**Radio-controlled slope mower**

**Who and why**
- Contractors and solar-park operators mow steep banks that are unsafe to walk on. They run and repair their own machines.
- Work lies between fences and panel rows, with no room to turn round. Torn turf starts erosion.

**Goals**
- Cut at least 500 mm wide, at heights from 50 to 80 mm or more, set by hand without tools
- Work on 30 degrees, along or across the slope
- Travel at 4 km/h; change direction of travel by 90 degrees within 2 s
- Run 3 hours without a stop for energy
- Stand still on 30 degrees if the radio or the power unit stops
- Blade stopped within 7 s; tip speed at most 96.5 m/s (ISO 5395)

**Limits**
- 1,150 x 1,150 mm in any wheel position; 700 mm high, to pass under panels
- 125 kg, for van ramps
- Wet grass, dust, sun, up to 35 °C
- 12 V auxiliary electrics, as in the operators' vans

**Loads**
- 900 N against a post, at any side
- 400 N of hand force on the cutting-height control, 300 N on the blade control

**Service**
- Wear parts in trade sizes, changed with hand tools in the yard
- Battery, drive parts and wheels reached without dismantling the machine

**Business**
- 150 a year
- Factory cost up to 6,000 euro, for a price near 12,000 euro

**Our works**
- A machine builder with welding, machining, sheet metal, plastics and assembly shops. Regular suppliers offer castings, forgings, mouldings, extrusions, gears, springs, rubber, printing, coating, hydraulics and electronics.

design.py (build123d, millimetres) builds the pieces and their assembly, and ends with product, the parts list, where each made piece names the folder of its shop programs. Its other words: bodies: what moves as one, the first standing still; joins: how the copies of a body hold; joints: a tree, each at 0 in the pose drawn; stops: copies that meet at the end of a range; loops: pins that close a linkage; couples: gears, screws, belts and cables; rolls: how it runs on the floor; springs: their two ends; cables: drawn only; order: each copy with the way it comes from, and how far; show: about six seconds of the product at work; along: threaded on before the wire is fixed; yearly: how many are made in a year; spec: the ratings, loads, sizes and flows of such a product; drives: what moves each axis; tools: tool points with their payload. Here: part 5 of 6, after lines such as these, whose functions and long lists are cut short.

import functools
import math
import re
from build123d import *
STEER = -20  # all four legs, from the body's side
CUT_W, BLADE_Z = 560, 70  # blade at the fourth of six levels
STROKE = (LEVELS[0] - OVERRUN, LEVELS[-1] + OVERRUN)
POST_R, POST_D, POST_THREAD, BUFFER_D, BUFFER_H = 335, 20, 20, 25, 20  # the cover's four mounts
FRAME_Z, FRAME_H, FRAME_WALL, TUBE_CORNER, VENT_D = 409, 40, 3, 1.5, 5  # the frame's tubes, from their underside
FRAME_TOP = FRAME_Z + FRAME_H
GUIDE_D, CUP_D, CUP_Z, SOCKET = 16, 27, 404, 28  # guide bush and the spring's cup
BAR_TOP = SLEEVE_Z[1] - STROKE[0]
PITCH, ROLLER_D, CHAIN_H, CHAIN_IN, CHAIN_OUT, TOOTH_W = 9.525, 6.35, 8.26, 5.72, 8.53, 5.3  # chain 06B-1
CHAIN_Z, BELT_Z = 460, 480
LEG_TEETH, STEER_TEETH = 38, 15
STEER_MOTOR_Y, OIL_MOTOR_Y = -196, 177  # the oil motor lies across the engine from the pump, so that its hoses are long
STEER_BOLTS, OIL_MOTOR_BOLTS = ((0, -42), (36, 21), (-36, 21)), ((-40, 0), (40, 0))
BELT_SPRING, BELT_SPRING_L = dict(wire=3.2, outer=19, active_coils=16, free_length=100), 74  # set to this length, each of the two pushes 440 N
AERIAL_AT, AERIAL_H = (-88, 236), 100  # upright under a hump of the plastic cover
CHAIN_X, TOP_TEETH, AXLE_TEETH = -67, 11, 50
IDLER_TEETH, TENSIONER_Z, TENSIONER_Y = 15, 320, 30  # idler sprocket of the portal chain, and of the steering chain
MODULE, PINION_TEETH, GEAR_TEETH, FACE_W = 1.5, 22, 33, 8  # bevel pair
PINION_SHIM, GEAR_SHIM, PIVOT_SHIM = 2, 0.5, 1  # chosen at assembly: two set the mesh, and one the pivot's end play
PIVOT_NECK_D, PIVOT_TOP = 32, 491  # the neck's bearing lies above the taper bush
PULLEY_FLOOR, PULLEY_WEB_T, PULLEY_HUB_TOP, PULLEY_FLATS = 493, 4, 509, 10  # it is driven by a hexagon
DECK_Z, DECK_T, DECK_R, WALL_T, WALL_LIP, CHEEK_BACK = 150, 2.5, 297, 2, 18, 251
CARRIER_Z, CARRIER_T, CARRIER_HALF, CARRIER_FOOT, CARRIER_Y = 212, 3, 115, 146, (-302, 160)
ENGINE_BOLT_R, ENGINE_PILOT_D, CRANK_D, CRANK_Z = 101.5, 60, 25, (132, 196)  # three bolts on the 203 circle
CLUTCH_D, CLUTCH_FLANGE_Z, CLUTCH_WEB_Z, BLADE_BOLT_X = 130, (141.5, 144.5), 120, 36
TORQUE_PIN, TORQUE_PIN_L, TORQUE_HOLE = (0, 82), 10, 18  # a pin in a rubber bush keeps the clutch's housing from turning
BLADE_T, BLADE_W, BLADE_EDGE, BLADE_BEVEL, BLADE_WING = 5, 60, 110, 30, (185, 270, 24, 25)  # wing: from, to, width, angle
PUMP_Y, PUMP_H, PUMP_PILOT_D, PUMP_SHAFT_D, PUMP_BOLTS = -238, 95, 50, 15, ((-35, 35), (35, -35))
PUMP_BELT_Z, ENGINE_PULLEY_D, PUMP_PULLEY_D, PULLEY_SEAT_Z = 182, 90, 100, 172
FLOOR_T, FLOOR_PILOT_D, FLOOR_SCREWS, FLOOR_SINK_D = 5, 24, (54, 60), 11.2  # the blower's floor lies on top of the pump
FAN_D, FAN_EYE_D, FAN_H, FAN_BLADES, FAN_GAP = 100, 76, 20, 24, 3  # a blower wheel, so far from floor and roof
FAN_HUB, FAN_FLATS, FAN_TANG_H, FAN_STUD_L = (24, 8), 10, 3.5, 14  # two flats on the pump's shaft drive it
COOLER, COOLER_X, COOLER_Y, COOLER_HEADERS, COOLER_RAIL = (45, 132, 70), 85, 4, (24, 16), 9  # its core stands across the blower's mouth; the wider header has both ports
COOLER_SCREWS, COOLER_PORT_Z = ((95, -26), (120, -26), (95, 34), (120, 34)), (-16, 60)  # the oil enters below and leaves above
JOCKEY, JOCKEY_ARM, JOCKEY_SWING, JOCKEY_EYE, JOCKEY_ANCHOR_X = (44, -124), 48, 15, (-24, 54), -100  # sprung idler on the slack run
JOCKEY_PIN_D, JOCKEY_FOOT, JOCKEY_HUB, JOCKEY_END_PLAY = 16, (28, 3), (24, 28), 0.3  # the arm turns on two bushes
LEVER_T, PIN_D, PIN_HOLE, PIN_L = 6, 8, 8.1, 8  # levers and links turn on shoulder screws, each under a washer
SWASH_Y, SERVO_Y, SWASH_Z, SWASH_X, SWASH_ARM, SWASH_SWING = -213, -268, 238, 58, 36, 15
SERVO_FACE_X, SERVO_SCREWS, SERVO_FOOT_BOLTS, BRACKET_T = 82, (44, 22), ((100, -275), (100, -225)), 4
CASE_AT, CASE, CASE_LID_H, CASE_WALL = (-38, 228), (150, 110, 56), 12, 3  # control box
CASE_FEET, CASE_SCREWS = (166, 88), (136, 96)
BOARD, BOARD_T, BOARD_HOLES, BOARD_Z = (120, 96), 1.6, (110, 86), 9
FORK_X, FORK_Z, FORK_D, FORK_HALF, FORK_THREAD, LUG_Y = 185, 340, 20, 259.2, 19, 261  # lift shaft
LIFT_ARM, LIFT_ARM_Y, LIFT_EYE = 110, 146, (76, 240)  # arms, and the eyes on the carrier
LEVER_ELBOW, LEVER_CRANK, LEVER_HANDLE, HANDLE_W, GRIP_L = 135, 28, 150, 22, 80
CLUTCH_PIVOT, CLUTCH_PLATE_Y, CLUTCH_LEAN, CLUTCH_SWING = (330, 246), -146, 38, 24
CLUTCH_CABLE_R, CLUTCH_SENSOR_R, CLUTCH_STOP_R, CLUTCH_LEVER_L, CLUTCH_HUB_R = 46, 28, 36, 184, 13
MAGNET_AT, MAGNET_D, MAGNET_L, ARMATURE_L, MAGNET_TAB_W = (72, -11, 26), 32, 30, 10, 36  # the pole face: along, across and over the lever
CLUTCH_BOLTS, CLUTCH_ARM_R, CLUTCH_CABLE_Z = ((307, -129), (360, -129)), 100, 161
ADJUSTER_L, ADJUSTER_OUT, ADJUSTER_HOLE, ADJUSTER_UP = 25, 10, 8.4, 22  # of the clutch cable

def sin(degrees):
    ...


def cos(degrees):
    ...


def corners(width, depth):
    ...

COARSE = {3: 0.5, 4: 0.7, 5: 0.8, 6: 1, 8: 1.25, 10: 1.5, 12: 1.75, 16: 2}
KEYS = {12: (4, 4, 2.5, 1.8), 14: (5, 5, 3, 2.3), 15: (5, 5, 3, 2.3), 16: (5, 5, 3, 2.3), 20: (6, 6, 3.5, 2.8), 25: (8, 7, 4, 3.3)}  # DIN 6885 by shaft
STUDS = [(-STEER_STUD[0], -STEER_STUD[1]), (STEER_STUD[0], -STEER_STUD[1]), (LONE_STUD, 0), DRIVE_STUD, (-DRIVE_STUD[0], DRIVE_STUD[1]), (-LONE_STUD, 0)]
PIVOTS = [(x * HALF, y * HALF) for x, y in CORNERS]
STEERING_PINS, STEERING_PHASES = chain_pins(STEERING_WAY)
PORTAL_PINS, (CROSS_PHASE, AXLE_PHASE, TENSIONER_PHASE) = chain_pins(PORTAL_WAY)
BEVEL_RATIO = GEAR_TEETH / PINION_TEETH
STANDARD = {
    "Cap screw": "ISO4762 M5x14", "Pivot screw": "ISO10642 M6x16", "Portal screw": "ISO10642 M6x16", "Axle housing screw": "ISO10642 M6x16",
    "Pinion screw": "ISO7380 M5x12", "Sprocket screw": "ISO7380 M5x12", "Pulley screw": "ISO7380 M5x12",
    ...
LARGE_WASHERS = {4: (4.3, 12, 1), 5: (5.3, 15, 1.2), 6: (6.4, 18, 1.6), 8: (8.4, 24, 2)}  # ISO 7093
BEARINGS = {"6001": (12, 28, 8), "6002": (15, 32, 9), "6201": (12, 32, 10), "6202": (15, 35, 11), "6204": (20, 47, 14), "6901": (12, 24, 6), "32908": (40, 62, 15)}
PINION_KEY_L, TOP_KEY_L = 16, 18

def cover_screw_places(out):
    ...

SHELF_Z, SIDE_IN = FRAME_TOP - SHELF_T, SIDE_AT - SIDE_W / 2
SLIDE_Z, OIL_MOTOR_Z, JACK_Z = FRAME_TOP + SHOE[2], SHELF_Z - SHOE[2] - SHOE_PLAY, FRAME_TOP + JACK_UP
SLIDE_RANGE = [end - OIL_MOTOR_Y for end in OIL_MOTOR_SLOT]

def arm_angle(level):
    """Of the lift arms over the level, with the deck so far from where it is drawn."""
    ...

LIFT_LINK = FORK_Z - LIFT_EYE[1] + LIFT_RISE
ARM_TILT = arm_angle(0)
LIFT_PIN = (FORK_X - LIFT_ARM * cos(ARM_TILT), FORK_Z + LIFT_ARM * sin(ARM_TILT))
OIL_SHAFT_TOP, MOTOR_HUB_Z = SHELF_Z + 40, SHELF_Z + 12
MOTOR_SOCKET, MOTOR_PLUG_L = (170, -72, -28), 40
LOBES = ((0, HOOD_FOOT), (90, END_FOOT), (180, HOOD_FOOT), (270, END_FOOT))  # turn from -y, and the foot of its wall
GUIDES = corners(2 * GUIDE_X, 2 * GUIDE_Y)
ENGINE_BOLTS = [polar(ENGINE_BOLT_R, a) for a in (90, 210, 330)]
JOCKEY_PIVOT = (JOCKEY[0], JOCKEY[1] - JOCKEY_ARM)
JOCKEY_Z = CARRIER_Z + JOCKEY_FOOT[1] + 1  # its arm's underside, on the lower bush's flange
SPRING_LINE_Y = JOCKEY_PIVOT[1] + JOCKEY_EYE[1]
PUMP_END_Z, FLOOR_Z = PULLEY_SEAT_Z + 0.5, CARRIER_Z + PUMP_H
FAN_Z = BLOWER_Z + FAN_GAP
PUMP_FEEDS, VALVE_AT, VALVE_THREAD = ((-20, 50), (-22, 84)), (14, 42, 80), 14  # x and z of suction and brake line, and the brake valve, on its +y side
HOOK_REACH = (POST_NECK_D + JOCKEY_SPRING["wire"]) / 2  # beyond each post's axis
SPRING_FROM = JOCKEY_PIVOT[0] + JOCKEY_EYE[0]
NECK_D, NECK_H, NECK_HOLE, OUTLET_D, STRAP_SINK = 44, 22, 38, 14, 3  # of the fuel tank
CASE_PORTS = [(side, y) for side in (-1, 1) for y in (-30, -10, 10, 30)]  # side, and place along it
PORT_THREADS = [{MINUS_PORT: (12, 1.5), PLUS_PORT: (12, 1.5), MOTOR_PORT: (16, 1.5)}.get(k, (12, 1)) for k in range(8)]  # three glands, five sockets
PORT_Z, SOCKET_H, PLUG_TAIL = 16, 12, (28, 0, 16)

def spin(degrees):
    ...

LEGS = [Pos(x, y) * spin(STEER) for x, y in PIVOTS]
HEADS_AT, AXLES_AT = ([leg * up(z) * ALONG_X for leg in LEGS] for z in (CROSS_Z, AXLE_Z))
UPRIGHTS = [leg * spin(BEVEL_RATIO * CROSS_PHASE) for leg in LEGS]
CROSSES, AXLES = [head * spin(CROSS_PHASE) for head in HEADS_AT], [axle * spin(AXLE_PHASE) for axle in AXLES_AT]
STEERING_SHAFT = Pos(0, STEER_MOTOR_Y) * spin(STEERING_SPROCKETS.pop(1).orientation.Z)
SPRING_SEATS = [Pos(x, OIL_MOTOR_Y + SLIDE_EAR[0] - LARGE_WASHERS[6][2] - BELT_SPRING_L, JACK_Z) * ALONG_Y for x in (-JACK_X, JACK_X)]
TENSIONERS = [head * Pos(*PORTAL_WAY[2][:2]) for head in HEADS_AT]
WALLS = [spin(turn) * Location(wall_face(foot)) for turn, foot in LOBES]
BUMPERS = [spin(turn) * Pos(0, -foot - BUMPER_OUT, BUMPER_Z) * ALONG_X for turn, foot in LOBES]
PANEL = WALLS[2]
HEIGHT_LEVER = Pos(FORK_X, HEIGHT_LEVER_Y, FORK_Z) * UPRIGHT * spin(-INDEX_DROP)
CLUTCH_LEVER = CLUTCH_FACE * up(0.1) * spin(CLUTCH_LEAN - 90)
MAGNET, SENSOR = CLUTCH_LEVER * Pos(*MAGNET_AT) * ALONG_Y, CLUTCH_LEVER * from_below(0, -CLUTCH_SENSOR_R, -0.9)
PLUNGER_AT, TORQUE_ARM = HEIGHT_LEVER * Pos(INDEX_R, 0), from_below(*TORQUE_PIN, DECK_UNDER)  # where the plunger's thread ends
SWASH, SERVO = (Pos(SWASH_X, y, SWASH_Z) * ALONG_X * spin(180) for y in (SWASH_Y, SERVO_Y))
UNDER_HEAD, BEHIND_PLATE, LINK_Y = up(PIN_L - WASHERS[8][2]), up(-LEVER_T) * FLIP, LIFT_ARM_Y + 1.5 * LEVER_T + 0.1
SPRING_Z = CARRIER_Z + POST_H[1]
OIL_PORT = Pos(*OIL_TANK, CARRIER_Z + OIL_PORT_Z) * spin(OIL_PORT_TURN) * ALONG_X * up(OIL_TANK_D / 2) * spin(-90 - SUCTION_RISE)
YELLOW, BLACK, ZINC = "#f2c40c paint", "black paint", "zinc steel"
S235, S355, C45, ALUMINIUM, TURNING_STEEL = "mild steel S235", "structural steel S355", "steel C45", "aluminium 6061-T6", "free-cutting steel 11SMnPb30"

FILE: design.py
MADE = {  # material and finish
    ("ASA", "#f2c40c plastic"): "Cover, Chain cover",
    ("ASA", "black plastic"): "Intake hood",
    ("HDPE", "black plastic"): "Fuel tank",
    ("acetal (POM)", "white plastic"): "Motor shoe",
    ("PA12", "black plastic"): "Blower housing",
    ("FR4", "green plastic"): "Controller board",
    (ALUMINIUM, BLACK): "Side tube, Corner arm, Pivot housing, Steering shelf, Drive shelf, Jack lug, Idler shelf, Guide sleeve, Cover post, Shaft lug, Height plate",
    ("aluminium 6061-T4", BLACK): "Hoop",
    (ALUMINIUM, "aluminium"): "Belt idler, Motor slide, Corner pulley, Gear housing, Gear cap, Axle housing, Guide foot, Oil tank base, Oil tank shell, Oil tank lid, Pump pulley, Blower floor",
    (C45, "blackened steel"): "Pivot, Upright shaft, Cross shaft, Axle",
    (C45, "chrome"): "Guide bar",
    (TURNING_STEEL, ZINC): "Idler stud, Jockey stud, Tensioner stud, Motor pulley, Engine pulley, Wheel hub, Motor spacer, Spring plug",
    ("stainless steel 303", "steel"): "Jockey pin",
    (S235, YELLOW): "Deck plate, Deck ring, Pump hood, Battery hood, Hood lug, End wall, Cable lug",
    (S355, YELLOW): "Portal plate, Portal rib",
    (S355, ZINC): "Lift shaft, Lift arm, Height lever, Clutch lever",
    (S235, BLACK): "Carrier, Lift eye, Battery shelf, Battery stop",
    (S235, ZINC): "Axle spacer, Idler spacer, Spring cap, Left gusset, Right gusset, Bumper, Lift link, Jockey arm, Jockey hub, Servo bracket, Control arm, Servo link, Tank strap, Clutch bracket",
    ("spring steel", ZINC): "Lift spring, Jockey spring, Belt spring",
}
COUNTS = {  # of all pieces but the single ones
    2: "Idler shelf, Shaft lug, Lift bush, Oil motor bolt, Jack lug, Jack screw, Lift arm, Lift pivot screw, Lift link, Grip, End wall, Lift eye, Blade bolt, Pump bolt, "
       "Servo bracket screw, Control arm, Arm washer, Arm screw, Servo link screw, Oil tank screw, Tank strap, Clutch bracket bolt, Clutch bracket nut, Cable adjuster, "
       "Fuse box screw, Fuse box nut, Switch nut, Servo link washer, Servo link nut, Strap pad, Battery pad, Terminal boot, Gland, "
       "Motor shoe, Motor spacer, Spring plug, Belt spring, Belt spring washer, Jockey bush",
    3: "Engine bolt, Steering motor bolt, Steering motor washer, Adjuster nut",
    4: "Side tube, Corner arm, Pivot housing, Hoop, Guide sleeve, Cover post, Cover buffer, Cover washer, Cover screw, Intake screw, Intake nut, Pivot, Pivot shim, Pivot circlip, Steering sprocket, Taper bush, "
       "Upright shaft, Pinion bearing inner, Pinion bearing outer, Pinion circlip, Pulley bearing inner, Pulley bearing outer, Pinion shim, Pinion key, Bevel pinion, Pinion washer, Pinion screw, "
       "Pulley shim, Corner pulley, Pulley washer, Pulley screw, Gear housing, Gear cap, Cross shaft, Gear key, Bevel gear, Gear shim, Gear bearing inner, Gear bearing outer, Cap bearing inner, Cap bearing outer, "
       "Bearing spring washer, Shaft seal, Sprocket key, Top sprocket, Sprocket washer, Sprocket screw, Portal plate, Axle housing, Axle, Axle spacer, Axle key, Axle sprocket, Hub key, Wheel hub, "
       "Axle washer, Axle nut, Rim, Tyre, Portal chain, Tensioner bolt, Tensioner stud, Idler sprocket ring, Idler sprocket, Tensioner nut, Chain cover, Link screw, Lift spring, Left gusset, Right gusset, "
       "Bumper, Guide foot, Guide bar, Guide washer, Guide bolt, Spring cap, Spring screw, Servo screw, Strap bolt, Strap nut, Board screw, Lid screw, Socket, Plug, Lamp, Lamp nut, Hood lug, Link washer, Link nut, "
       "Blower floor screw, Blower screw, Cooler screw",
    6: "Idler stud, Chain idler, Chain idler ring, Idler spacer, Idler bolt, Idler nut, Carrier bolt, Carrier nut, Shelf bolt, Shelf nut, Shelf stud, Stud nut",
    7: "Belt idler, Idler bearing inner, Idler bearing outer",
    8: "Guide bush, Pivot bearing inner, Pivot bearing outer, Axle bearing inner, Axle bearing outer, Tube plug, Hood screw, Portal rib",
    16: "Pivot screw, Cap screw, Portal screw, Axle housing screw, Wheel bolt, Chain cover washer, Chain cover screw, Bumper bolt, Bumper nut",
}
COUNT = {name: n for n, names in COUNTS.items() for name in names.split(", ")}


def every(names):
    return [f"{name}-{k + 1}" for name in names.split(", ") for k in range(COUNT.get(name, 1))]


def share(k, names, of=4):
    """The copies that belong to the k-th leg, idler or side."""
    return [f"{name}-{k * (COUNT[name] // of) + j + 1}" for name in names.split(", ") for j in range(COUNT[name] // of)]


def thread(d, at, way, length, male=False, pitch=None):
    return {"male": male, "d": d, "pitch": pitch or COARSE[d], "from": list(at), "to": [a + w * length for a, w in zip(at, way)]}


def unit(name, material, finish, grams=None, threads=()):
    return {"bought": name, "material": material, "finish": finish, **({"grams": grams} if grams else {}), **({"threads": list(threads)} if threads else {})}


UP, DOWN, LEFT, RIGHT, FRONT, BACK = (0, 0, 1), (0, 0, -1), (-1, 0, 0), (1, 0, 0), (0, -1, 0), (0, 1, 0)
ENGINE = "petrol engine, a four-stroke motor of 190 cm3, upright keyed shaft 25, 11.5 N m at 3060 rpm, 12 V starter, 10 A alternator, pulse fuel pump, silencer with guard"
PUMP = "variable axial-piston pump 6 cm3, 140 bar, through shaft, swash plate sprung to neutral, with charge pump of 8 bar, relief and bypass valves"
OIL_MOTOR = "orbital hydraulic motor 20 cm3, 25 N m, 100 bar, 1000 rpm, keyed shaft 16, with spring-applied multi-disc holding brake of 20 N m, lifted by 6 bar or by its screw"
STEERING_MOTOR = "worm gear motor 12 V 180 W, 24 A, 26 rpm, 30 N m, self-locking, keyed shaft 14"
SERVO_UNIT = "industrial rotary servo 12 V 3 A, 8 N m, spur gears that run back without current, with position sensor, IP67"
CLUTCH = "mechanical blade brake clutch 30 N m, bore 25, with its own bearing; its spring opens it and applies the brake"
MAGNET_UNIT = "holding electromagnet with armature 12 V 0.3 A, 250 N, dia 32, IP65"
IDLER_SPROCKET = f"idler sprocket 06B-1, {IDLER_TEETH} teeth, on a sealed ball bearing, bore 12"
WHEEL = "pneumatic wheel 13 x 5.00-6, V tread, steel rim, four holes on 68"
PLUNGER = "index plunger M12x1.5, pin 6, travel 6, no rest position"
STOP = "sealed mushroom stop switch for hole 22, latching, 2 NC, 10 A, IP67"
KEY_SIZES = {"Pinion key": (12, PINION_KEY_L), "Sprocket key": (12, TOP_KEY_L), "Gear key": (15, 16), "Axle key": (20, 20), "Hub key": (20, 20), "Oil motor key": (16, 20),
             "Steering motor key": (14, 16), "Crank key": (25, 56), "Pump key": (15, 20)}
SEATS = {"Pinion": ("6001", 22), "Pulley": ("6901", 10), "Gear": ("6202", 45), "Cap": ("6002", 30), "Axle": ("6204", 106), "Idler": ("6201", 37)}  # bearing and grams
PIECES = {
    **{name: {"folder": name.lower().replace(" ", "_"), "material": material, "finish": finish} for (material, finish), names in MADE.items() for name in names.split(", ")},
    **{name: {"bought": size} for name, size in STANDARD.items()},
    **{f"{seat} bearing {ring}": unit(f"deep-groove ball bearing {number}-2RS, " + " x ".join(map(str, BEARINGS[number])), "bearing steel 100Cr6", "steel", round(part * grams))
       for seat, (number, grams) in SEATS.items() for ring, part in (("inner", 0.35), ("outer", 0.65))},
    **{f"{name} nut": unit("serrated flange nut M8, class 8, zinc plated, DIN 6923", S235, ZINC, threads=[thread(8, (0, 0, 0), UP, 8)]) for name in ("Idler", "Jockey", "Tensioner")},
    **{name: unit(f"parallel key DIN6885 A {KEYS[shaft][0]} x {KEYS[shaft][1]} x {length}, steel C45", C45, "steel") for name, (shaft, length) in KEY_SIZES.items()},
    **{f"{name} washer": unit(f"large or penny washer ISO7093 M{d}, {LARGE_WASHERS[d][1]} x {LARGE_WASHERS[d][2]}, zinc steel", S235, ZINC)
       for name, d in (("Arm", 4), ("Pinion", 5), ("Pulley", 5), ("Sprocket", 5), ("Motor pulley", 6), ("Motor sprocket", 6), ("Pump pulley", 6), ("Cover", 6), ("Belt spring", 6), ("Jockey pivot", 8))},
    **{f"{name} screw": unit("shoulder screw 8 x 8, M6, ISO 7379, 12.9", "alloy steel 42CrMo4", "blackened steel", threads=[thread(6, (0, 0, 0), DOWN, 11, True)])
       for name in ("Link", "Servo link", "Clutch pivot")},
    "Lift pivot screw": unit("shoulder screw 12 x 12, M10, ISO 7379, 12.9", "alloy steel 42CrMo4", "blackened steel", threads=[thread(10, (0, 0, 0), DOWN, 16, True)]),
    "Torque pin screw": unit(f"shoulder screw 8 x {TORQUE_PIN_L}, M6, ISO 7379, 12.9", "alloy steel 42CrMo4", "blackened steel", threads=[thread(6, (0, 0, 0), DOWN, 11, True)]),
    "Tensioner bolt": unit("carriage bolt M8 x 30, DIN 603, 8.8, zinc plated", "bolt steel 23MnB4", ZINC, threads=[thread(8, (0, 0, -8), DOWN, 22, True)]),
    "Pivot bearing inner": unit("cone of the taper roller bearing 32908, 40 x 62 x 15, with its sealing ring", "bearing steel 100Cr6", "steel", 115),
    "Pivot bearing outer": unit("cup of the taper roller bearing 32908, 40 x 62 x 15", "bearing steel 100Cr6", "steel", 52),
    "Bearing spring washer": {**unit("curved spring washer for a bearing of 32, 27 x 31.5 x 0.4", "spring steel", "blackened steel"), "flexible": True},
    "Pivot circlip": {**unit("shaft circlip DIN 471 40 x 1.75, groove 37.5 x 1.85", "spring steel", "blackened steel"), "flexible": True},
    "Pinion circlip": {**unit("bore circlip DIN 472 28 x 1.2, groove 29.4 x 1.3", "spring steel", "blackened steel"), "flexible": True},
    "Chain cover washer": unit("rubber washer 5 x 12 x 1, EPDM, captive on its screw", "rubber EPDM", "black rubber"),
    **{f"{name} shim": unit(f"shim ring {size} x {t}, DIN 988", C45, "steel")
       for name, size, t in (("Pulley", "12 x 18", PULLEY_FLOOR - PIVOT_TOP), ("Pinion", "12 x 18", PINION_SHIM), ("Gear", "15 x 21", GEAR_SHIM), ("Pivot", "40 x 50", PIVOT_SHIM))},
    "Torque bush": unit(f"rubber grommet bush for hole {TORQUE_HOLE}, bore 8, nbr", "rubber NBR", "black rubber"),
    "Cable adjuster": unit("hollow adjusting screw M8x1 x 25 for a Bowden sheath of 5", TURNING_STEEL, ZINC, threads=[thread(8, (0, 0, 0), DOWN, ADJUSTER_L, True, 1)]),
    **{f"{name} nut": unit("hexagon weld nut M6, DIN 929", S235, YELLOW, threads=[thread(6, (0, 0, 0), UP, 5)]) for name in ("Clutch", "Shelf")},
    **{f"{name} pad": unit("self-adhesive foam strip 150 x 24 x 5, closed-cell CR", "foam", "black rubber") for name in ("Strap", "Battery")},
    "Guide bush": unit("flanged composite bush 16 x 18 x 17, flange 24", "phosphor bronze", "bronze"),
    "Jockey bush": unit("flanged composite bush 16 x 18 x 12, flange 24", "phosphor bronze", "bronze"),
    "Lift bush": unit("flanged composite bush 12 x 14 x 9, flange 20", "phosphor bronze", "bronze"),
    "Shaft seal": unit("rotary shaft seal 15 x 26 x 7, type A, nbr", "rubber NBR", "black rubber"),
    "Cover buffer": unit("rubber buffer mount 25 x 20 M6, stud 18 mm and tapped hole", "rubber", "black rubber", 24, [thread(6, (0, 0, 0), DOWN, 18, True), thread(6, (0, 0, BUFFER_H), DOWN, 8)]),
    "Bevel pinion": unit(f"bevel gear module {MODULE}, {PINION_TEETH} teeth, bore 12, keyway 4, case-hardened", "case-hardening steel 16MnCr5", "blackened steel"),
    "Bevel gear": unit(f"bevel gear module {MODULE}, {GEAR_TEETH} teeth, bore 15, keyway 5, case-hardened", "case-hardening steel 16MnCr5", "blackened steel"),
    "Top sprocket": unit(f"sprocket 06B-1, {TOP_TEETH} teeth, bore 12, keyway 4, hardened teeth", C45, "steel"),
    "Axle sprocket": unit(f"sprocket 06B-1, {AXLE_TEETH} teeth, bore 20, keyway 6, hardened teeth", C45, "steel"),
    "Motor sprocket": unit(f"sprocket 06B-1, {STEER_TEETH} teeth, bore 14, keyway 5, hardened teeth", C45, "steel"),
    "Steering sprocket": unit(f"sprocket 06B-1, {LEG_TEETH} teeth, for taper bush 1210, hardened teeth", C45, "blackened steel"),
    "Idler sprocket": unit(IDLER_SPROCKET, C45, ZINC, 62),
    "Idler sprocket ring": unit(IDLER_SPROCKET, "bearing steel 100Cr6", "steel", 13),
    "Chain idler": unit(IDLER_SPROCKET, C45, ZINC, 62),
    "Chain idler ring": unit(IDLER_SPROCKET, "bearing steel 100Cr6", "steel", 13),
    "Taper bush": unit("taper-lock shaft clamp, bush 1210, bore 32, with its two screws", "cast iron", "blackened steel"),
    "Steering chain": {**unit(f"roller chain 06B-1, simplex, {len(STEERING_PINS)} pitches", C45, "steel", round(0.41 * PITCH * len(STEERING_PINS))), "flexible": True},  # it bends at its pins
    "Portal chain": {**unit(f"roller chain 06B-1, simplex, {len(PORTAL_PINS)} pitches", C45, "steel", round(0.41 * PITCH * len(PORTAL_PINS))), "flexible": True},  # it bends at its pins
    "Travel belt": unit("aramid-corded V-belt AX178, 13 x 8, inside length 4525", "rubber", "black rubber"),
    "Pump belt": unit("V-belt A30.5, 13 x 8, inside length 775", "rubber", "black rubber"),
    "Tyre": unit(WHEEL, "rubber", "black rubber", 2700),
    "Rim": unit(WHEEL, "steel DC01", "silver paint", 1350),
    "Engine": unit(ENGINE, "aluminium A380", "aluminium", 9400, [thread(8, (x, y, 0), UP, 20) for x, y in ENGINE_BOLTS]),
    "Engine shroud": unit(ENGINE, "steel DC01", BLACK, 1700),
    "Silencer": unit(ENGINE, "steel DC01", "dark grey paint", 1200),
    "Silencer guard": unit(ENGINE, "steel DC01", BLACK),
    "Starter": unit(ENGINE, S235, BLACK, 1100),
    "Crankshaft": unit(ENGINE, "ductile iron", "steel", None, [thread(10, (0, 0, CRANK_Z[0] - CARRIER_Z), UP, 30)]),
    "Clutch housing": unit(CLUTCH, "steel DC01", ZINC, 950),
    "Clutch rotor": unit(CLUTCH, C45, "steel", 1900, [thread(10, (x, 0, BLADE_Z + BLADE_T), UP, 18) for x in (-BLADE_BOLT_X, BLADE_BOLT_X)]),
    "Clutch arm": unit(CLUTCH, S235, ZINC, 170),
    "Blade": unit(f"rotary mower blade {CUT_W} x {BLADE_W} x {BLADE_T} with lift wings, centre hole 40, two holes 11 on {2 * BLADE_BOLT_X}, for the blade brake clutch", "wear steel 450 HB", BLACK),
    "Pump": unit(PUMP, "aluminium A380", "aluminium", 2300, [*(thread(8, (x, y, 0), UP, 20) for x, y in PUMP_BOLTS), *(thread(5, (x, y, PUMP_H), DOWN, 10) for x, y in corners(*FLOOR_SCREWS)),
                                                             thread(20, VALVE_AT, FRONT, VALVE_THREAD + 2, pitch=1.5)]),
    "Pump shaft": unit(PUMP, C45, "steel", None, [thread(6, (0, 0, PUMP_END_Z - CARRIER_Z), UP, 14), thread(6, (0, 0, FAN_Z + FAN_TANG_H - CARRIER_Z), UP, FAN_STUD_L, True)]),
    "Swash shaft": unit(PUMP, C45, "steel", None, [thread(4, (0, 0, LEVER_T - 0.3), DOWN, 11.5)]),
    "Brake valve": unit("solenoid cartridge valve 3/2, M20x1.5, 12 V 0.8 A, outlet drained without current, IP67", S235, BLACK, 170, [thread(20, (0, 0, 0), DOWN, VALVE_THREAD, True, 1.5)]),
    "Pump fan": unit(f"radial fan wheel {FAN_D} x {FAN_H}, {FAN_BLADES} blades curved forward, clockwise, bore with two flats", "aluminium 5052-H32", "aluminium"),
    "Oil cooler": unit("oil-to-air cooler, brazed flat tubes and fins, {} x {} x {}, 10 bar".format(*COOLER), "aluminium 3003-H14", BLACK, 390, [thread(5, (x, y, 0), UP, COOLER_RAIL - 1) for x, y in COOLER_SCREWS]),
    "Oil motor": unit(OIL_MOTOR, "cast iron", BLACK, 2450),
    "Oil motor shaft": unit(OIL_MOTOR, C45, "steel", None, [thread(6, (0, 0, OIL_SHAFT_TOP - OIL_MOTOR_Z), DOWN, 18)]),
    "Steering motor": unit(STEERING_MOTOR, "aluminium A380", BLACK, 2900, [*(thread(8, (x, y, 0), DOWN, 14) for x, y in STEER_BOLTS), thread(16, MOTOR_SOCKET, BACK, 10, pitch=1.5)]),
    "Motor plug": unit("keyed power plug M16x1.5, 2 poles, 40 A, IP67", "PA6-GF30", "black plastic", 30, [thread(16, (0, 0, 0), DOWN, 9, True, 1.5)]),
    "Steering motor shaft": unit(STEERING_MOTOR, C45, "steel", None, [thread(6, (0, 0, CHAIN_Z + TOOTH_W / 2 - 0.5 - SHELF_Z), DOWN, 14)]),
    "Servo": unit(SERVO_UNIT, ALUMINIUM, BLACK, 330, [thread(4, (u, v, 0), UP, 8) for v, u in corners(*SERVO_SCREWS)]),
    "Servo output": unit(SERVO_UNIT, "stainless steel 303", "steel", 55, [thread(4, (0, 0, LEVER_T - 0.3), DOWN, 11.5)]),
    "Oil filter": unit("tank-top return filter 10 um, M27x2, with a swivelling hose elbow of 45 degrees", "aluminium A380", "aluminium", 130, [thread(27, (0, 0, 0), DOWN, 12, True, 2)]),
    "Oil cap": unit("breather cap M20x1.5 with dipstick", "PA6", "black plastic", 18, [thread(20, (0, 0, 0), DOWN, 10, True, 1.5)]),
    "Hose tail": unit("elbow hose tail with taper thread M12x1.5, DIN 158, for hose 10", "brass C360", "brass", threads=[thread(12, (0, 0, 0), DOWN, 12, True, 1.5)]),
    "Fuel neck": unit("spin-weld filler neck, thread 44 x 3, for hole 38", "HDPE", "black plastic", threads=[thread(NECK_D, (0, 0, NECK_H), DOWN, 17, True, 3)]),
    "Fuel cap": unit("vented fuel cap with gasket and roll-over valve, thread 44 x 3", "HDPE", "black plastic", threads=[thread(NECK_D, (0, 0, 0), DOWN, 16, False, 3)]),
    "Fuel pickup": unit("fuel elbow with rubber bush for hole 14", "rubber NBR", "black rubber", 8),
    "Fuel strainer": unit("weighted fuel strainer 18 x 24 for hose 5", "brass C360", "brass", 30),
    "Short post": unit("spring anchor post M6 x 6, neck at 14", "stainless steel 303", "steel", threads=[thread(6, (0, 0, 0), DOWN, 6, True)]),
    "Anchor post": unit("spring anchor post M6 x 12, neck at 24", "stainless steel 303", "steel", threads=[thread(6, (0, 0, 0), DOWN, 12, True)]),
    "Cable post": unit("spring anchor post M6 x 6, neck at 20", "stainless steel 303", "steel", threads=[thread(6, (0, 0, 0), DOWN, 6, True)]),
    "Holding magnet": unit(MAGNET_UNIT, S235, ZINC, 150, [thread(5, (0, 0, MAGNET_L), DOWN, 8)]),
    "Armature": unit(MAGNET_UNIT, S235, ZINC, None, [thread(5, (0, 0, -ARMATURE_L), UP, 7)]),
    "Tube plug": unit("ribbed insert for round tube 20 x 2.5", "TPE", "black plastic"),
    "Grip": unit("dipped vinyl grip for flat bar 22 x 6", "TPE", "black rubber"),
    "Plunger body": unit(PLUNGER, S235, "blackened steel", 20, [thread(12, (0, 0, -1), DOWN, 19, True, 1.5)]),
    "Plunger pin": unit(PLUNGER, C45, "black plastic", 16),
    "Battery": unit("lead gel battery 12 V 18 Ah, 181 x 77 x 167", "ABS", "dark grey plastic", 5600),
    "Terminal boot": unit("insulating boot for a battery post of 12", "TPE", "black rubber"),
    "Control case": unit("sealed electronics case 150 x 110 x 56, IP66, with feet", "PC", "grey plastic",
                         threads=[thread(3, (x, y, BOARD_Z), DOWN, 6) for x, y in corners(*BOARD_HOLES)] + [thread(4, (x, y, CASE[2] - CASE_LID_H), DOWN, 11) for x, y in corners(*CASE_SCREWS)]
                         + [thread(d, (side * CASE[0] / 2, y, PORT_Z), (-side, 0, 0), CASE_WALL, pitch=pitch) for (side, y), (d, pitch) in zip(CASE_PORTS, PORT_THREADS)]),
    "Control case lid": unit("gasketed lid for the case 150 x 110", "PC", "grey plastic"),
    "Gland": {"bought": "GLAND M12"},
    "Motor gland": {"bought": "GLAND M16"},
    **{name: unit(f"panel socket M12x1, {poles}, with leads, IP67", "brass C360", "nickel", 14, [thread(12, (0, 0, 0), DOWN, 8, True, 1), thread(12, (0, 0, SOCKET_H), DOWN, 8, False, 1)])
       for name, poles in (("Socket", "5 poles of 4 A, keyed"), ("Panel socket", "8 poles, 4 of them for 6 A, Y-coded"))},
    **{name: unit(f"angled plug M12x1, {poles}, moulded on its lead, IP67", "PA6", "black plastic", 12, [thread(12, (0, 0, 0), DOWN, 7.5, True, 1)])
       for name, poles in (("Plug", "5 poles of 4 A, keyed"), ("Panel plug", "8 poles, 4 of them for 6 A, Y-coded"))},
    "Receiver": unit("industrial radio receiver 434 MHz, 12 V 0.1 A, with safety relay and coaxial socket", "ABS", "black plastic", 130),
    "Aerial": unit(f"helical aerial 434 MHz, {AERIAL_H} high, stud M12x1", "PA6", "black plastic", 35, [thread(12, (0, 0, 0), DOWN, 12, True, 1)]),
    "Fuse box": unit("sealed blade-fuse box 12 V: 40 A main, 30 A charging", "PA6-GF30", "black plastic", 120),
    "Clutch sensor": unit("inductive proximity switch M8x1, 12 V, PNP, normally closed", "stainless steel 303", "steel", 12, [thread(8, (0, 0, 0), UP, BRACKET_T - 0.8, True, 1)]),
    "Stop button": unit(STOP, "PA6", "black plastic", 45, [thread(22, (0, 0, 0), DOWN, 14, True, 1)]),
    "Stop head": unit(STOP, "PA6", "red plastic", 15),
    "Key switch": unit("key switch 22 mm, 12 V 10 A, IP65", "zinc", "chrome", 70, [thread(22, (0, 0, 0), DOWN, 14, True, 1)]),
    "Hour meter": unit("hour meter 12 V for hole 36", "ABS", "black plastic", 40, [thread(36, (0, 0, 0), DOWN, 14, True, 1.5)]),
    "Lamp": unit("LED signal lamp 12 mm, 12 V 20 mA, IP67", "PC", "green plastic", 6, [thread(12, (0, 0, 0), DOWN, 14, True, 1)]),
    **{f"{name} nut": unit(f"panel nut M{d}x{pitch}", "PA6", "black plastic", threads=[thread(d, (0, 0, 0), UP, 4, False, pitch)]) for name, d, pitch in (("Switch", 22, 1), ("Meter", 36, 1.5), ("Lamp", 12, 1))},
}


# ================================================================ what moves, and what holds
FOUR, SIX, SIDES = range(4), range(6), range(2)
WHEEL_AXIS, FORWARD = (cos(STEER), sin(STEER), 0), (sin(STEER), -cos(STEER), 0)

DECK_FIXED = ("Deck plate, Deck ring, Pump hood, Battery hood, End wall, Left gusset, Right gusset, Bumper, Tube plug, Bumper bolt, Bumper nut, Guide foot, Guide bar, Guide washer, Guide bolt, Spring cap, "
              "Spring screw, Carrier, Lift eye, Carrier bolt, Carrier nut, Engine, Engine shroud, Silencer, Silencer guard, Starter, Engine bolt, Clutch housing, Torque bush, Torque pin screw, Torque pin washer, "
              "Clutch nut, Pump, Pump bolt, Pump belt, Brake valve, Blower floor, Blower floor screw, Blower housing, Blower screw, Oil cooler, Cooler screw, "
              "Jockey pin, Jockey pivot screw, Jockey pivot washer, Jockey pivot nut, Anchor post, Anchor nut, Jockey spring, "
              "Servo bracket, Servo bracket screw, Servo, Servo screw, Oil tank base, Oil tank shell, Oil tank lid, Oil cap, Hose tail, Oil tank screw, Oil filter, Hood lug, Hood screw, "
              "Fuel tank, Fuel neck, Fuel cap, Fuel pickup, Fuel strainer, Tank strap, Strap bolt, Strap nut, Clutch bracket, Clutch bracket bolt, Clutch bracket nut, "
              "Clutch pivot screw, Clutch pivot washer, Clutch pivot nut, Lever stop, Holding magnet, Magnet screw, Clutch sensor, Cable lug, Cable adjuster, Adjuster nut, Strap pad, "
              "Battery, Terminal boot, Battery pad, Battery shelf, Battery stop, Shelf bolt, Shelf nut, Control case, Shelf stud, Stud nut, Gland, Motor gland, Socket, Plug, Panel socket, Panel plug, "
              "Controller board, Board screw, Control case lid, Lid screw, Receiver, Fuse box, Fuse box screw, Fuse box nut, Stop button, Stop head, Key switch, Switch nut, Hour meter, Meter nut, Lamp, Lamp nut")
LEG_BODIES = {
    "leg": "Pivot, Pivot bearing inner, Pivot shim, Pivot circlip, Steering sprocket, Taper bush, Pivot screw, Pinion bearing outer, Pinion circlip, Pulley bearing outer, Gear housing, Gear cap, Cap screw, "
           "Gear bearing outer, Cap bearing outer, Bearing spring washer, Shaft seal, Portal plate, Portal rib, Portal screw, Axle housing, Axle housing screw, Axle bearing outer, Portal chain, "
           "Tensioner bolt, Tensioner stud, Idler sprocket ring, Tensioner nut, Chain cover, Chain cover washer, Chain cover screw",
    "upright": "Upright shaft, Pinion bearing inner, Pulley bearing inner, Pinion shim, Pinion key, Bevel pinion, Pinion washer, Pinion screw, Pulley shim, Corner pulley, Pulley washer, Pulley screw",
    "cross shaft": "Cross shaft, Gear key, Bevel gear, Gear shim, Gear bearing inner, Cap bearing inner, Sprocket key, Top sprocket, Sprocket washer, Sprocket screw",
    "tensioner": "Idler sprocket",
    "wheel": "Axle, Axle bearing inner, Axle spacer, Axle key, Axle sprocket, Hub key, Wheel hub, Axle washer, Axle nut, Rim, Tyre, Wheel bolt",
}
BODIES = {
    "frame": every("Side tube, Corner arm, Pivot housing"),
    "deck": every(DECK_FIXED) + share(1, "Link screw, Link washer, Link nut", 2),
    **{f"{body} {k + 1}": share(k, names) for body, names in LEG_BODIES.items() for k in FOUR},
    "steering motor": every("Steering motor shaft, Steering motor key, Motor sprocket, Motor sprocket washer, Motor sprocket screw"),
    "motor slide": every("Motor slide, Motor shoe, Motor spacer, Belt spring washer, Oil motor, Oil motor bolt"),
    "oil motor": every("Oil motor shaft, Oil motor key, Motor pulley, Motor pulley washer, Motor pulley screw"),
    **{f"chain idler {k + 1}": share(k, "Chain idler", 6) for k in SIX},
    **{f"idler {k + 1}": share(k, "Belt idler, Idler bearing outer", 7) for k in range(7)},
    "height lever": every("Lift shaft, Lift arm, Height lever, Lift pivot screw, Plunger body, Plunger nut") + share(0, "Link screw, Link washer, Link nut, Grip", 2),
    "height plunger": ["Plunger pin-1"],
    **{f"lift link {k + 1}": share(k, "Lift link", 2) for k in SIDES},
    "blade": every("Crankshaft, Crank key, Engine pulley, Clutch rotor, Crank bolt, Blade, Blade bolt"),  # one body while the clutch is engaged; with it open the crankshaft turns alone
    "pump": every("Pump shaft, Pump key, Pump pulley, Pump pulley washer, Pump pulley screw, Pump fan, Fan nut"),
    "jockey": every("Jockey arm, Jockey hub, Jockey bush, Jockey stud, Jockey bolt, Jockey nut, Short post") + ["Idler bearing inner-7"],
    "swash plate": ["Swash shaft-1", *share(0, "Control arm, Arm washer, Arm screw, Servo link screw, Servo link washer, Servo link nut", 2)],
    "servo": ["Servo output-1", *share(1, "Control arm, Arm washer, Arm screw, Servo link screw, Servo link washer, Servo link nut", 2)],
    "servo link": ["Servo link-1"],
    "clutch lever": every("Clutch lever, Cable post, Armature, Armature screw") + ["Grip-2"],
    "clutch arm": ["Clutch arm-1"],
}


def joint(moves, on, at, axis, kind="hinge", **more):
    return {"name": moves, "type": kind, "on": on, "moves": moves, "at": list(at), "axis": list(axis), **more}


def point(place, x=0, y=0, z=0):
    return list((place * Pos(x, y, z)).position)


def link_angle(level):
    """Between lift arm and lift link, with the deck so far from where it is drawn."""
    apart = math.hypot(FORK_X - LIFT_EYE[0], FORK_Z - LIFT_EYE[1] - level)
    return math.degrees(math.acos((LIFT_ARM ** 2 + LIFT_LINK ** 2 - apart ** 2) / (2 * LIFT_ARM * LIFT_LINK)))


LEVER_RANGE = [arm_angle(end) - ARM_TILT for end in STROKE]
LINK_RANGE = sorted(link_angle(end) - link_angle(0) for end in STROKE)
JOINTS = [
    *[joint(f"leg {k + 1}", "frame", (*PIVOTS[k], FRAME_Z), UP) for k in FOUR],
    *[joint(f"wheel {k + 1}", f"leg {k + 1}", point(AXLES_AT[k]), WHEEL_AXIS) for k in FOUR],
    *[joint(f"cross shaft {k + 1}", f"leg {k + 1}", point(HEADS_AT[k]), WHEEL_AXIS) for k in FOUR],
    *[joint(f"tensioner {k + 1}", f"leg {k + 1}", point(TENSIONERS[k], z=CHAIN_X), WHEEL_AXIS) for k in FOUR],
    *[joint(f"upright {k + 1}", f"leg {k + 1}", (*PIVOTS[k], FRAME_TOP), UP) for k in FOUR],
    joint("steering motor", "frame", (0, STEER_MOTOR_Y, SHELF_Z), UP),
    joint("motor slide", "frame", (0, OIL_MOTOR_Y, FRAME_TOP), BACK, "slide", range=SLIDE_RANGE),  # the belt holds it against its springs, and is drawn for its new length only
    joint("oil motor", "motor slide", (0, OIL_MOTOR_Y, SHELF_Z), UP),
    *[joint(f"chain idler {k + 1}", "frame", (*STUDS[k], CHAIN_Z), UP) for k in SIX],
    *[joint(f"idler {k + 1}", "frame", (*STUDS[k], BELT_Z), UP) for k in SIX],
    joint("deck", "frame", (*GUIDES[0], FORK_Z), UP, "slide", range=list(STROKE), after={"height plunger": 6}),
    joint("height lever", "frame", (FORK_X, 0, FORK_Z), BACK, range=LEVER_RANGE, after={"height plunger": 6}, holds_by=["Plunger pin-1", "Height plate-1"]),
    joint("height plunger", "height lever", point(PLUNGER_AT), FRONT, "slide", range=[0, 6]),
    *[joint(f"lift link {k + 1}", "height lever", (LIFT_PIN[0], side * LINK_Y, LIFT_PIN[1]), BACK, range=LINK_RANGE, after={"height plunger": 6}) for k, side in enumerate((-1, 1))],
    joint("blade", "deck", (0, 0, CARRIER_Z), DOWN),
    joint("pump", "deck", (0, PUMP_Y, CARRIER_Z), DOWN),
    joint("jockey", "deck", (*JOCKEY_PIVOT, JOCKEY_Z + JOCKEY_HUB[1] / 2), UP, range=[-JOCKEY_SWING, JOCKEY_SWING]),  # takes up 27 of belt; the belt is drawn for the middle only
    joint("idler 7", "jockey", (*JOCKEY, PUMP_BELT_Z), UP),
    joint("swash plate", "deck", point(SWASH), RIGHT, range=[-SWASH_SWING, SWASH_SWING]),
    joint("servo", "deck", point(SERVO), RIGHT, range=[-SWASH_SWING, SWASH_SWING]),
    joint("servo link", "servo", point(SERVO, SWASH_ARM, 0, LEVER_T + 3), RIGHT),
    joint("clutch lever", "deck", point(CLUTCH_LEVER, z=3), FRONT, range=[0, CLUTCH_SWING], holds_by=["Armature-1", "Holding magnet-1"]),
    joint("clutch arm", "deck", (0, 0, DECK_Z + 10), DOWN, range=[0, CLUTCH_SWING * CLUTCH_CABLE_R / CLUTCH_ARM_R]),
]
LOOPS = [
    *[{"between": [f"lift link {k + 1}", "deck"], "at": [LIFT_EYE[0], side * LINK_Y, LIFT_EYE[1]], "axis": BACK} for k, side in enumerate((-1, 1))],
    {"between": ["servo link", "swash plate"], "at": point(SWASH, SWASH_ARM, 0, LEVER_T + 3), "axis": RIGHT},
]
STOPS = [{"joint": "deck", "at": STROKE[0], "between": ["Spring cap-1", "Guide sleeve-1"]}, {"joint": "deck", "at": STROKE[1], "between": ["Guide foot-1", "Guide bush-1"]},
         *[{"joint": "jockey", "at": end, "between": ["Jockey stud-1", "Carrier-1"]} for end in (-JOCKEY_SWING, JOCKEY_SWING)],
         *[{"joint": "motor slide", "at": end, "between": ["Motor shoe-1", "Drive shelf-1"]} for end in SLIDE_RANGE],
         {"joint": "clutch lever", "at": 0, "between": ["Armature-1", "Holding magnet-1"]}, {"joint": "clutch lever", "at": CLUTCH_SWING, "between": ["Clutch lever-1", "Lever stop-1"]}]


def belted(follows, drive, wheels, belt, **more):
    return {"follows": follows, "drive": drive, "between": list(wheels), "belt": belt, **more}


COUPLES = [
    *[belted(f"leg {k}", "leg 1", (f"Steering sprocket-{k}", "Steering sprocket-1"), "Steering chain-1") for k in (2, 3, 4)],
    belted("steering motor", "leg 1", ("Motor sprocket-1", "Steering sprocket-1"), "Steering chain-1"),
    *[belted(f"chain idler {k + 1}", "leg 1", (f"Chain idler-{k + 1}", "Steering sprocket-1"), "Steering chain-1", crossed=True) for k in SIX],
    belted("cross shaft 1", "wheel 1", ("Top sprocket-1", "Axle sprocket-1"), "Portal chain-1"),
    {"follows": "upright 1", "drive": "cross shaft 1", "ratio": BEVEL_RATIO, "between": ["Bevel pinion-1", "Bevel gear-1"]},
    belted("oil motor", "upright 1", ("Motor pulley-1", "Corner pulley-1"), "Travel belt-1"),
    *[belted(f"idler {k + 1}", "upright 1", (f"Belt idler-{k + 1}", "Corner pulley-1"), "Travel belt-1", crossed=True) for k in SIX],
    *[belted(f"upright {k}", "upright 1", (f"Corner pulley-{k}", "Corner pulley-1"), "Travel belt-1") for k in (2, 3, 4)],
    *[{"follows": f"cross shaft {k}", "drive": f"upright {k}", "ratio": 1 / BEVEL_RATIO, "between": [f"Bevel gear-{k}", f"Bevel pinion-{k}"]} for k in (2, 3, 4)],
    *[belted(f"wheel {k}", f"cross shaft {k}", (f"Axle sprocket-{k}", f"Top sprocket-{k}"), f"Portal chain-{k}") for k in (2, 3, 4)],
    *[belted(f"tensioner {k}", f"cross shaft {k}", (f"Idler sprocket-{k}", f"Top sprocket-{k}"), f"Portal chain-{k}", crossed=True) for k in (1, 2, 3, 4)],
    belted("pump", "blade", ("Pump pulley-1", "Engine pulley-1"), "Pump belt-1"),
    belted("idler 7", "blade", ("Belt idler-7", "Engine pulley-1"), "Pump belt-1", crossed=True),
    {"follows": "clutch arm", "drive": "clutch lever", "ratio": CLUTCH_CABLE_R / CLUTCH_ARM_R, "cable": True},
]
SPRINGS = [*[{"copy": f"Lift spring-{k + 1}", "from": ["frame", [x, y, CUP_Z + 1]], "to": ["deck", [x, y, BAR_TOP]]} for k, (x, y) in enumerate(GUIDES)],
           *[{"copy": f"Belt spring-{k + 1}", "from": ["frame", point(seat)], "to": ["motor slide", point(seat, z=BELT_SPRING_L)]} for k, seat in enumerate(SPRING_SEATS)],
           {"copy": "Jockey spring-1", "from": ["jockey", [SPRING_FROM + HOOK_REACH, SPRING_LINE_Y, SPRING_Z]], "to": ["deck", [JOCKEY_ANCHOR_X - HOOK_REACH, SPRING_LINE_Y, SPRING_Z]]}]


def joined(how, first, second):
    """Each copy of the first name to the copy of the second that it belongs to."""
    a, b = every(first), every(second)
    return [[copy, b[k * len(b) // len(a)], how] for k, copy in enumerate(a)]


JOINS = [
    *[[f"Side tube-{k + 1}", f"{name}-{(k + step) % 4 + 1}", "weld"] for k in FOUR for step in (2, 3) for name in ("Corner arm", "Hoop")],
    *joined("weld", "Pivot housing", "Corner arm"),
    *[[f"Cover post-{k + 1}", f"Corner arm-{(k + 2) % 4 + 1}", "weld"] for k in FOUR],
    *[[copy, f"Side tube-{k}", "weld"] for k, copies in ((1, ("Drive shelf-1", "Jack lug-1", "Jack lug-2", "Shaft lug-2")), (2, ("Idler shelf-2", "Guide sleeve-1", "Guide sleeve-4")),
                                                        (3, ("Steering shelf-1", "Shaft lug-1")), (4, ("Idler shelf-1", "Guide sleeve-2", "Guide sleeve-3", "Height plate-1"))) for copy in copies],
    *joined("weld", "Deck ring, Hood lug, End wall, Cable lug, Clutch nut, Shelf nut", "Deck plate"), *joined("weld", "Portal rib", "Portal plate"),
    *joined("weld", "Left gusset", "Bumper"), *joined("weld", "Right gusset", "Bumper"),
    *joined("weld", "Lift eye", "Carrier"), *joined("weld", "Lift arm, Height lever", "Lift shaft"), *joined("weld", "Oil tank base, Oil tank lid", "Oil tank shell"),
    *joined("weld", "Jockey hub", "Jockey arm"), *joined("weld", "Fuel neck", "Fuel tank"), *joined("glue", "Strap pad", "Tank strap"), *joined("glue", "Battery pad", "Battery shelf"),
    *[pair for first, second in (("Guide bush", "Guide sleeve"), ("Lift bush", "Shaft lug"), ("Pivot bearing outer", "Pivot housing"), ("Idler bearing outer", "Belt idler"), ("Jockey bush", "Jockey hub"),
                                 ("Gear bearing outer", "Gear housing"), ("Gear bearing inner", "Cross shaft"), ("Cap bearing inner", "Cross shaft"), ("Shaft seal", "Gear housing"),
                                 ("Axle bearing outer", "Axle housing"), ("Torque bush", "Clutch housing"), ("Tube plug", "Bumper"), ("Fuel pickup", "Fuel tank"), ("Shelf stud", "Battery shelf"),
                                 ("Terminal boot", "Battery")) for pair in joined("press", first, second)],
    *joined("press", "Pivot bearing inner", "Pivot")[::2], *joined("rests", "Fuel strainer", "Fuel tank"),
    ["Grip-1", "Height lever-1", "press"], ["Grip-2", "Clutch lever-1", "press"],
    *joined("clamp", "Taper bush", "Pivot"), *joined("clamp", "Taper bush", "Steering sprocket"),
]


# ================================================================ order of assembly
def put(copies, way, travel):
    return {"put": list(copies), "from": list(way), "travel": travel}


def in_turn(names, way, travel, pick=every):
    """One step for each name."""
    return [put(pick(name), way, travel) for name in names.split(", ")]


def group(name, first, *steps):
    return {"group": name, "steps": [{"put": list(first)}, *steps]}


def way_of(place, local=UP):
    return list(Vector(point(place, *local)) - place.position)


def back(way):
    return [-v for v in way]


def leg_steps(k):
    def own(names):
        return share(k, names)

    def steps(names, way, travel):
        return in_turn(names, way, travel, own)

    def bearing(seat, way, travel, which=0):
        return put([own(f"{seat} bearing {ring}")[which] for ring in ("inner", "outer")], way, travel)

    out, inward, n = WHEEL_AXIS, back(WHEEL_AXIS), k + 1
    upright, cross, axle = (way_of(shafts[k], RIGHT) for shafts in (UPRIGHTS, CROSSES, AXLES))
    return [
        group(f"upright shaft {n}", own("Upright shaft"), bearing("Pinion", DOWN, 35), *steps("Pinion shim", DOWN, 25), *steps("Pinion key", upright, 5)),
        group(f"pivot {n}", own("Pivot"), put([f"@upright shaft {n}"], DOWN, 120), *steps("Pinion circlip", DOWN, 25), bearing("Pulley", UP, 35),
              *steps("Bevel pinion, Pinion washer, Pinion screw", DOWN, 25)),
        group(f"gear shaft {n}", own("Cross shaft"), *steps("Gear key", cross, 10), *steps("Bevel gear, Gear shim", inward, 70), bearing("Gear", inward, 50), bearing("Cap", out, 20)),
        group(f"cap {n}", own("Gear cap"), *steps("Bearing spring washer", inward, 15)),
        group(f"axle {n}", own("Axle"), *steps("Axle key", axle, 10), *steps("Axle sprocket", out, 155)),
        group(f"portal {n}", own("Portal plate"), *steps("Portal rib", inward, 10)),
        # The gear housing is warmed to 80 C, so that the gear shaft's bearing drops into its seat
        group(f"leg {n}", own("Gear housing"), put([f"@gear shaft {n}"], out, 110), *steps("Shaft seal", inward, 35), put([f"@cap {n}"], out, 25), *steps("Cap screw", out, 25),
              put([f"@pivot {n}"], UP, 30), *steps("Pivot screw", UP, 110), put(own("Pivot bearing inner")[:1], UP, 110),
              put([f"@portal {n}"], inward, 30), *steps("Portal screw", inward, 30), *steps("Axle housing", out, 15), *steps("Axle housing screw", inward, 30),
              *steps("Tensioner bolt", out, 35), *steps("Tensioner stud", inward, 30), put(own("Idler sprocket, Idler sprocket ring"), inward, 25), *steps("Tensioner nut", inward, 15),
              bearing("Axle", inward, 40), put([f"@axle {n}"], inward, 160), *steps("Axle spacer", out, 115), bearing("Axle", out, 75, 1), *steps("Hub key", axle, 10),
              *steps("Wheel hub, Axle washer, Axle nut", out, 60), {"put": own("Sprocket key"), "path": [[3 * v for v in cross], [30 * v for v in inward]]}, *steps("Top sprocket, Sprocket washer, Sprocket screw", inward, 30),
              {"put": own("Portal chain"), "in_place": "wound"}, *steps("Chain cover", inward, 130),
              *[put(own(f"Chain cover {name}")[j:j + 2], way_of(LEGS[k] * cover_screw_places(0)[j]), 15) for name in ("washer", "screw") for j in (0, 2)],
              put(own("Rim, Tyre"), out, 130), *steps("Wheel bolt", out, 45)),
    ]


def bumper_steps(k):
    along, out, nuts = way_of(BUMPERS[k]), way_of(WALLS[k]), share(k, "Bumper nut")
    return [group(f"bumper {k + 1}", share(k, "Bumper"), put(share(k, "Left gusset"), back(along), 70), put(share(k, "Right gusset"), along, 70),
                  put(share(k, "Tube plug")[:1], back(along), 20), put(share(k, "Tube plug")[1:], along, 20)),
            put([f"@bumper {k + 1}"], out, 20), put(share(k, "Bumper bolt"), out, 25),
            {"put": nuts[::2], "path": [[-15 * v for v in out], [0, 0, -90]]}, {"put": nuts[1::2], "path": [[-15 * v for v in out], way_of(spin(LOBES[k][0]), (0, 110, 0)), [0, 0, 160]]}]


def pin_steps(name, k, way, **how):
    """A shoulder screw takes its washer, and comes in from way."""
    title = f"{name.lower()} pin {k}"
    return [group(title, [f"{name} screw-{k}"], put([f"{name} washer-{k}"], back(way), 25)), {"put": [f"@{title}"], **how} if how else put([f"@{title}"], way, 25)]


IDLER_GROUPS = [group(f"idler {k + 1}", [wheel], put(share(k, "Idler bearing inner, Idler bearing outer", 7), DOWN, 20)) for k, wheel in enumerate(every("Belt idler"))]
POWER_UNIT = group(
    "power unit", every("Carrier"), *in_turn("Lift eye, Carrier bolt, Anchor post", UP, 70), put(every("Anchor nut"), DOWN, 15),
    group("oil tank", every("Oil tank base"), *in_turn("Oil tank shell, Oil tank lid, Oil cap", UP, 70), put(["Hose tail-1"], way_of(OIL_PORT), 15), put(every("Oil filter"), UP, 80)),
    put(["@oil tank"], UP, 10), put(every("Oil tank screw"), DOWN, 20),
    put(every("Pump, Pump shaft, Swash shaft"), UP, 50), put(every("Pump bolt"), DOWN, 30),
    put(["Control arm-1"], RIGHT, 10), put(["Arm washer-1"], RIGHT, 5), put(["Arm screw-1"], RIGHT, 15),
    group("servo", every("Servo bracket"), put(every("Servo, Servo output"), RIGHT, 35), put(every("Servo screw"), LEFT, 35), put(["Control arm-2"], LEFT, 10), put(["Arm washer-2"], LEFT, 5),
          put(["Arm screw-2"], LEFT, 15)),
    put(["@servo"], RIGHT, 30), put(every("Servo bracket screw"), DOWN, 15), put(every("Servo link"), RIGHT, 25), *pin_steps("Servo link", 1, RIGHT), *pin_steps("Servo link", 2, RIGHT),
    *[{"put": [f"Servo link nut-{k}"], "path": [[-6, 0, 0], [0, y, 0]]} for k, y in ((1, 50), (2, -50))],
    group("jockey", every("Jockey arm"), put(every("Jockey hub"), UP, 10), put(["Jockey bush-1"], DOWN, 15), put(["Jockey bush-2"], UP, 15), put(every("Short post"), UP, 25)),
    *in_turn("Jockey pin", UP, 10), put(["@jockey"], UP, 40), *in_turn("Jockey pivot washer, Jockey pivot screw", UP, 55), put(every("Jockey pivot nut"), DOWN, 15), put(every("Jockey bolt"), UP, 60),
    put(every("Jockey stud"), DOWN, 55), IDLER_GROUPS[6], put(["@idler 7"], DOWN, 35), put(every("Jockey nut"), DOWN, 20), put(every("Jockey spring"), UP, 20), put(every("Brake valve"), BACK, 20),
    group("cooler", every("Blower floor"), put(every("Oil cooler"), UP, 30), put(every("Cooler screw"), DOWN, 15)), put(["@cooler"], UP, 55),
    *in_turn("Blower floor screw, Pump fan, Fan nut, Blower housing, Blower screw", UP, 75),
    put(every("Engine, Engine shroud, Silencer, Silencer guard, Starter, Crankshaft"), UP, 150), put(every("Engine bolt"), DOWN, 30),
    put(every("Crank key, Pump key"), RIGHT, 10), put(every("Engine pulley, Pump pulley"), DOWN, 70), {"put": every("Pump belt"), "in_place": "wound"}, *in_turn("Pump pulley washer, Pump pulley screw", DOWN, 25))
CONTROL_BOX = group("control box", every("Control case"), *in_turn("Controller board, Board screw", UP, 50),
                    put(share(0, "Gland, Socket", 2) + ["Motor gland-1"], LEFT, 25), put(share(1, "Gland, Socket", 2) + ["Panel socket-1"], RIGHT, 25), *in_turn("Control case lid, Lid screw", UP, 25))
PANEL_HOOD = group("battery hood", every("Battery hood"), *bumper_steps(2), put(every("Stop button, Stop head"), way_of(PANEL), 55), put(every("Key switch, Hour meter, Lamp"), way_of(PANEL), 55),
                   put(every("Switch nut, Meter nut, Lamp nut"), back(way_of(PANEL)), 100))
CLUTCH_CONTROL = group(
    "clutch control", every("Clutch bracket"), put(every("Clutch sensor"), FRONT, 10), put(every("Lever stop"), BACK, 15),
    group("clutch lever", every("Clutch lever"), put(["Grip-2"], way_of(CLUTCH_LEVER, RIGHT), 100), put(every("Cable post"), BACK, 25), put(every("Armature"), way_of(MAGNET), 10),
          put(every("Armature screw"), back(way_of(MAGNET)), 15)),
    put(["@clutch lever"], BACK, 45), *pin_steps("Clutch pivot", 1, BACK), put(every("Clutch pivot nut"), FRONT, 15), put(every("Holding magnet"), BACK, 40), put(every("Magnet screw"), way_of(MAGNET), 15))
DECK = group(
    "deck", every("Deck plate"), put(every("Deck ring, Hood lug, Shelf nut"), DOWN, 10), put(every("Clutch nut, Cable lug"), UP, 10), put(["End wall-1"], RIGHT, 180), put(["End wall-2"], LEFT, 180),
    *bumper_steps(1), *bumper_steps(3), put(["Cable adjuster-2"], RIGHT, 30), put(["Adjuster nut-3"], LEFT, 25),
    group("battery shelf", every("Battery shelf"), *in_turn("Shelf stud, Battery pad", DOWN, 15)), put(["@battery shelf"], UP, 110), put(every("Shelf bolt")[:4], UP, 110),
    put(every("Receiver"), UP, 30), CONTROL_BOX, put(["@control box"], UP, 70), put(every("Stud nut"), UP, 70),
    put(every("Plug")[:2], LEFT, 15), put(every("Plug")[2:] + every("Panel plug"), RIGHT, 15), *in_turn("Fuse box, Fuse box screw", UP, 50), put(every("Fuse box nut"), DOWN, 15),
    POWER_UNIT, put(["@power unit"], UP, 200), put(every("Carrier nut"), DOWN, 15),
    group("clutch", every("Clutch housing, Clutch rotor, Clutch arm"), put(every("Torque bush"), DOWN, 15)), put(["@clutch"], DOWN, 120), put(every("Crank bolt"), DOWN, 95),
    *pin_steps("Torque pin", 1, DOWN), *in_turn("Blade, Blade bolt", DOWN, 95),
    CLUTCH_CONTROL, {"put": ["@clutch control"], "path": [[-25, 0, 0], [0, 0, 110]]},
    {"put": every("Clutch bracket bolt"), "path": [[0, 0, 25], [-15, 60, 0], [0, 0, 200]]}, put(every("Clutch bracket nut"), DOWN, 15),
    group("fuel tank", every("Fuel tank"), *in_turn("Fuel neck, Fuel pickup, Fuel strainer, Fuel cap", UP, 120)), {"put": ["@fuel tank"], "path": [[0, 0, 10], [0, 30, 0], [0, 0, 200]]},
    *[group(f"strap {k + 1}", share(k, "Tank strap", 2), put(share(k, "Strap pad", 2), DOWN, 15)) for k in SIDES], put(["@strap 1", "@strap 2"], UP, 110), put(every("Strap bolt"), UP, 110),
    put(every("Strap nut"), DOWN, 15), group("adjuster", ["Cable adjuster-1"], put(["Adjuster nut-1"], RIGHT, 20)), put(["@adjuster"], LEFT, 20), put(["Adjuster nut-2"], RIGHT, 15),
    put(every("Guide foot"), UP, 120), put(every("Battery"), BACK, 200), *in_turn("Terminal boot, Battery stop", BACK, 30), put(every("Shelf bolt")[4:], UP, 110),
    PANEL_HOOD, put(["@battery hood"], BACK, 180), group("pump hood", every("Pump hood"), *bumper_steps(0)), put(["@pump hood"], FRONT, 180),
    *[put(share(k, "Hood screw"), way, 15) for k, way in enumerate((LEFT, RIGHT, RIGHT, LEFT))])
ORDER = [
    {"put": every("Corner arm")}, *in_turn("Pivot housing, Side tube", UP, 60), put(every("Hoop"), DOWN, 40), put(every("Steering shelf, Drive shelf, Jack lug, Idler shelf, Cover post"), UP, 20),
    put(every("Guide sleeve"), UP, 190), put(every("Shaft lug, Height plate"), DOWN, 10),
    put(every("Guide bush")[::2], DOWN, 25), put(every("Guide bush")[1::2], UP, 90), put(["Lift bush-1"], BACK, 15), put(["Lift bush-2"], FRONT, 15),
    put(every("Pivot bearing outer")[::2], DOWN, 20), put(every("Pivot bearing outer")[1::2], UP, 20),
    put(every("Idler bolt"), DOWN, 70), put(["Motor shoe-1", "Aerial-1"], UP, 30), *in_turn("Motor spacer, Motor slide", UP, 30),
    group("oil motor", every("Oil motor, Oil motor shaft"), put(["Motor shoe-2"], UP, 50)), put(["@oil motor"], DOWN, 50), put(every("Oil motor bolt"), DOWN, 50),
    *[group(f"belt spring {k + 1}", share(k, "Spring plug", 2), *in_turn("Belt spring, Belt spring washer", BACK, 60, lambda name: share(k, name, 2))) for k in SIDES],
    put(["@belt spring 1", "@belt spring 2"], UP, 25), put(every("Jack screw"), BACK, 105),
    put(every("Steering motor, Steering motor shaft"), DOWN, 30), *in_turn("Steering motor washer, Steering motor bolt", UP, 30), put(every("Motor plug"), BACK, 15),
    put(every("Oil motor key"), RIGHT, 5), put(every("Steering motor key"), way_of(STEERING_SHAFT, RIGHT), 5),
    *[put(every(f"Motor pulley{part}, Motor sprocket{part}"), UP, 40) for part in ("", " washer", " screw")],
    *in_turn("Idler stud", UP, 60), put(every("Chain idler, Chain idler ring"), UP, 60), *in_turn("Idler spacer", UP, 60), *IDLER_GROUPS[:6], put([f"@idler {k + 1}" for k in SIX], UP, 40), put(every("Idler nut"), UP, 25),
    group("lift fork", every("Lift shaft"), put(every("Height lever"), BACK, 215), put(["Lift arm-1"], FRONT, 125), put(["Lift arm-2"], BACK, 125),
          put(["Grip-1"], way_of(HEIGHT_LEVER * spin(LEVER_CRANK), RIGHT), 100),
          *[step for k, way in ((1, FRONT), (2, BACK)) for step in (put([f"Lift link-{k}"], way, 25), *pin_steps("Link", k, way), put([f"Link nut-{k}"], back(way), 10))]),
    put(["@lift fork"], DOWN, 100), put(["Lift pivot screw-1"], FRONT, 35), put(["Lift pivot screw-2"], BACK, 35),
    group("height plunger", ["Plunger body-1", "Plunger pin-1"], put(["Plunger nut-1"], BACK, 30)), put(["@height plunger"], FRONT, 20),
    # The guide bars drop through their bushes into the loose feet, and so align them, before the bolts are tightened
    DECK, put(["@deck"], DOWN, 260), put(every("Guide bar"), UP, 260), *in_turn("Guide washer, Guide bolt", DOWN, 100), *in_turn("Lift spring, Spring cap, Spring screw", UP, 100),
    *[step for k, side in ((3, -1), (4, 1)) for step in (*pin_steps("Link", k, (0, side, 0), path=[[0, side * 22, 0], [100, 0, 0], [100, side * 100, 0]]),
                                                         {"put": [f"Link nut-{k}"], "path": [[0, -side * 8, 0], [45, 0, 0], [0, side * 40, 0], [55, 0, 0], [100, side * 100, 0]]})],
    # Each leg rises freely into its cups; the upper cone slides on after it
    *[step for k in FOUR for step in (*leg_steps(k), put([f"@leg {k + 1}"], DOWN, 110))], put(every("Pivot bearing inner")[1::2], UP, 80),
    *in_turn("Pivot shim, Pivot circlip, Steering sprocket, Taper bush", UP, 65), {"put": every("Steering chain"), "in_place": "wound"},
    *in_turn("Pulley shim, Corner pulley, Pulley washer, Pulley screw", UP, 45), {"put": every("Travel belt"), "in_place": "wound"},
    put(every("Cover buffer"), UP, 25),
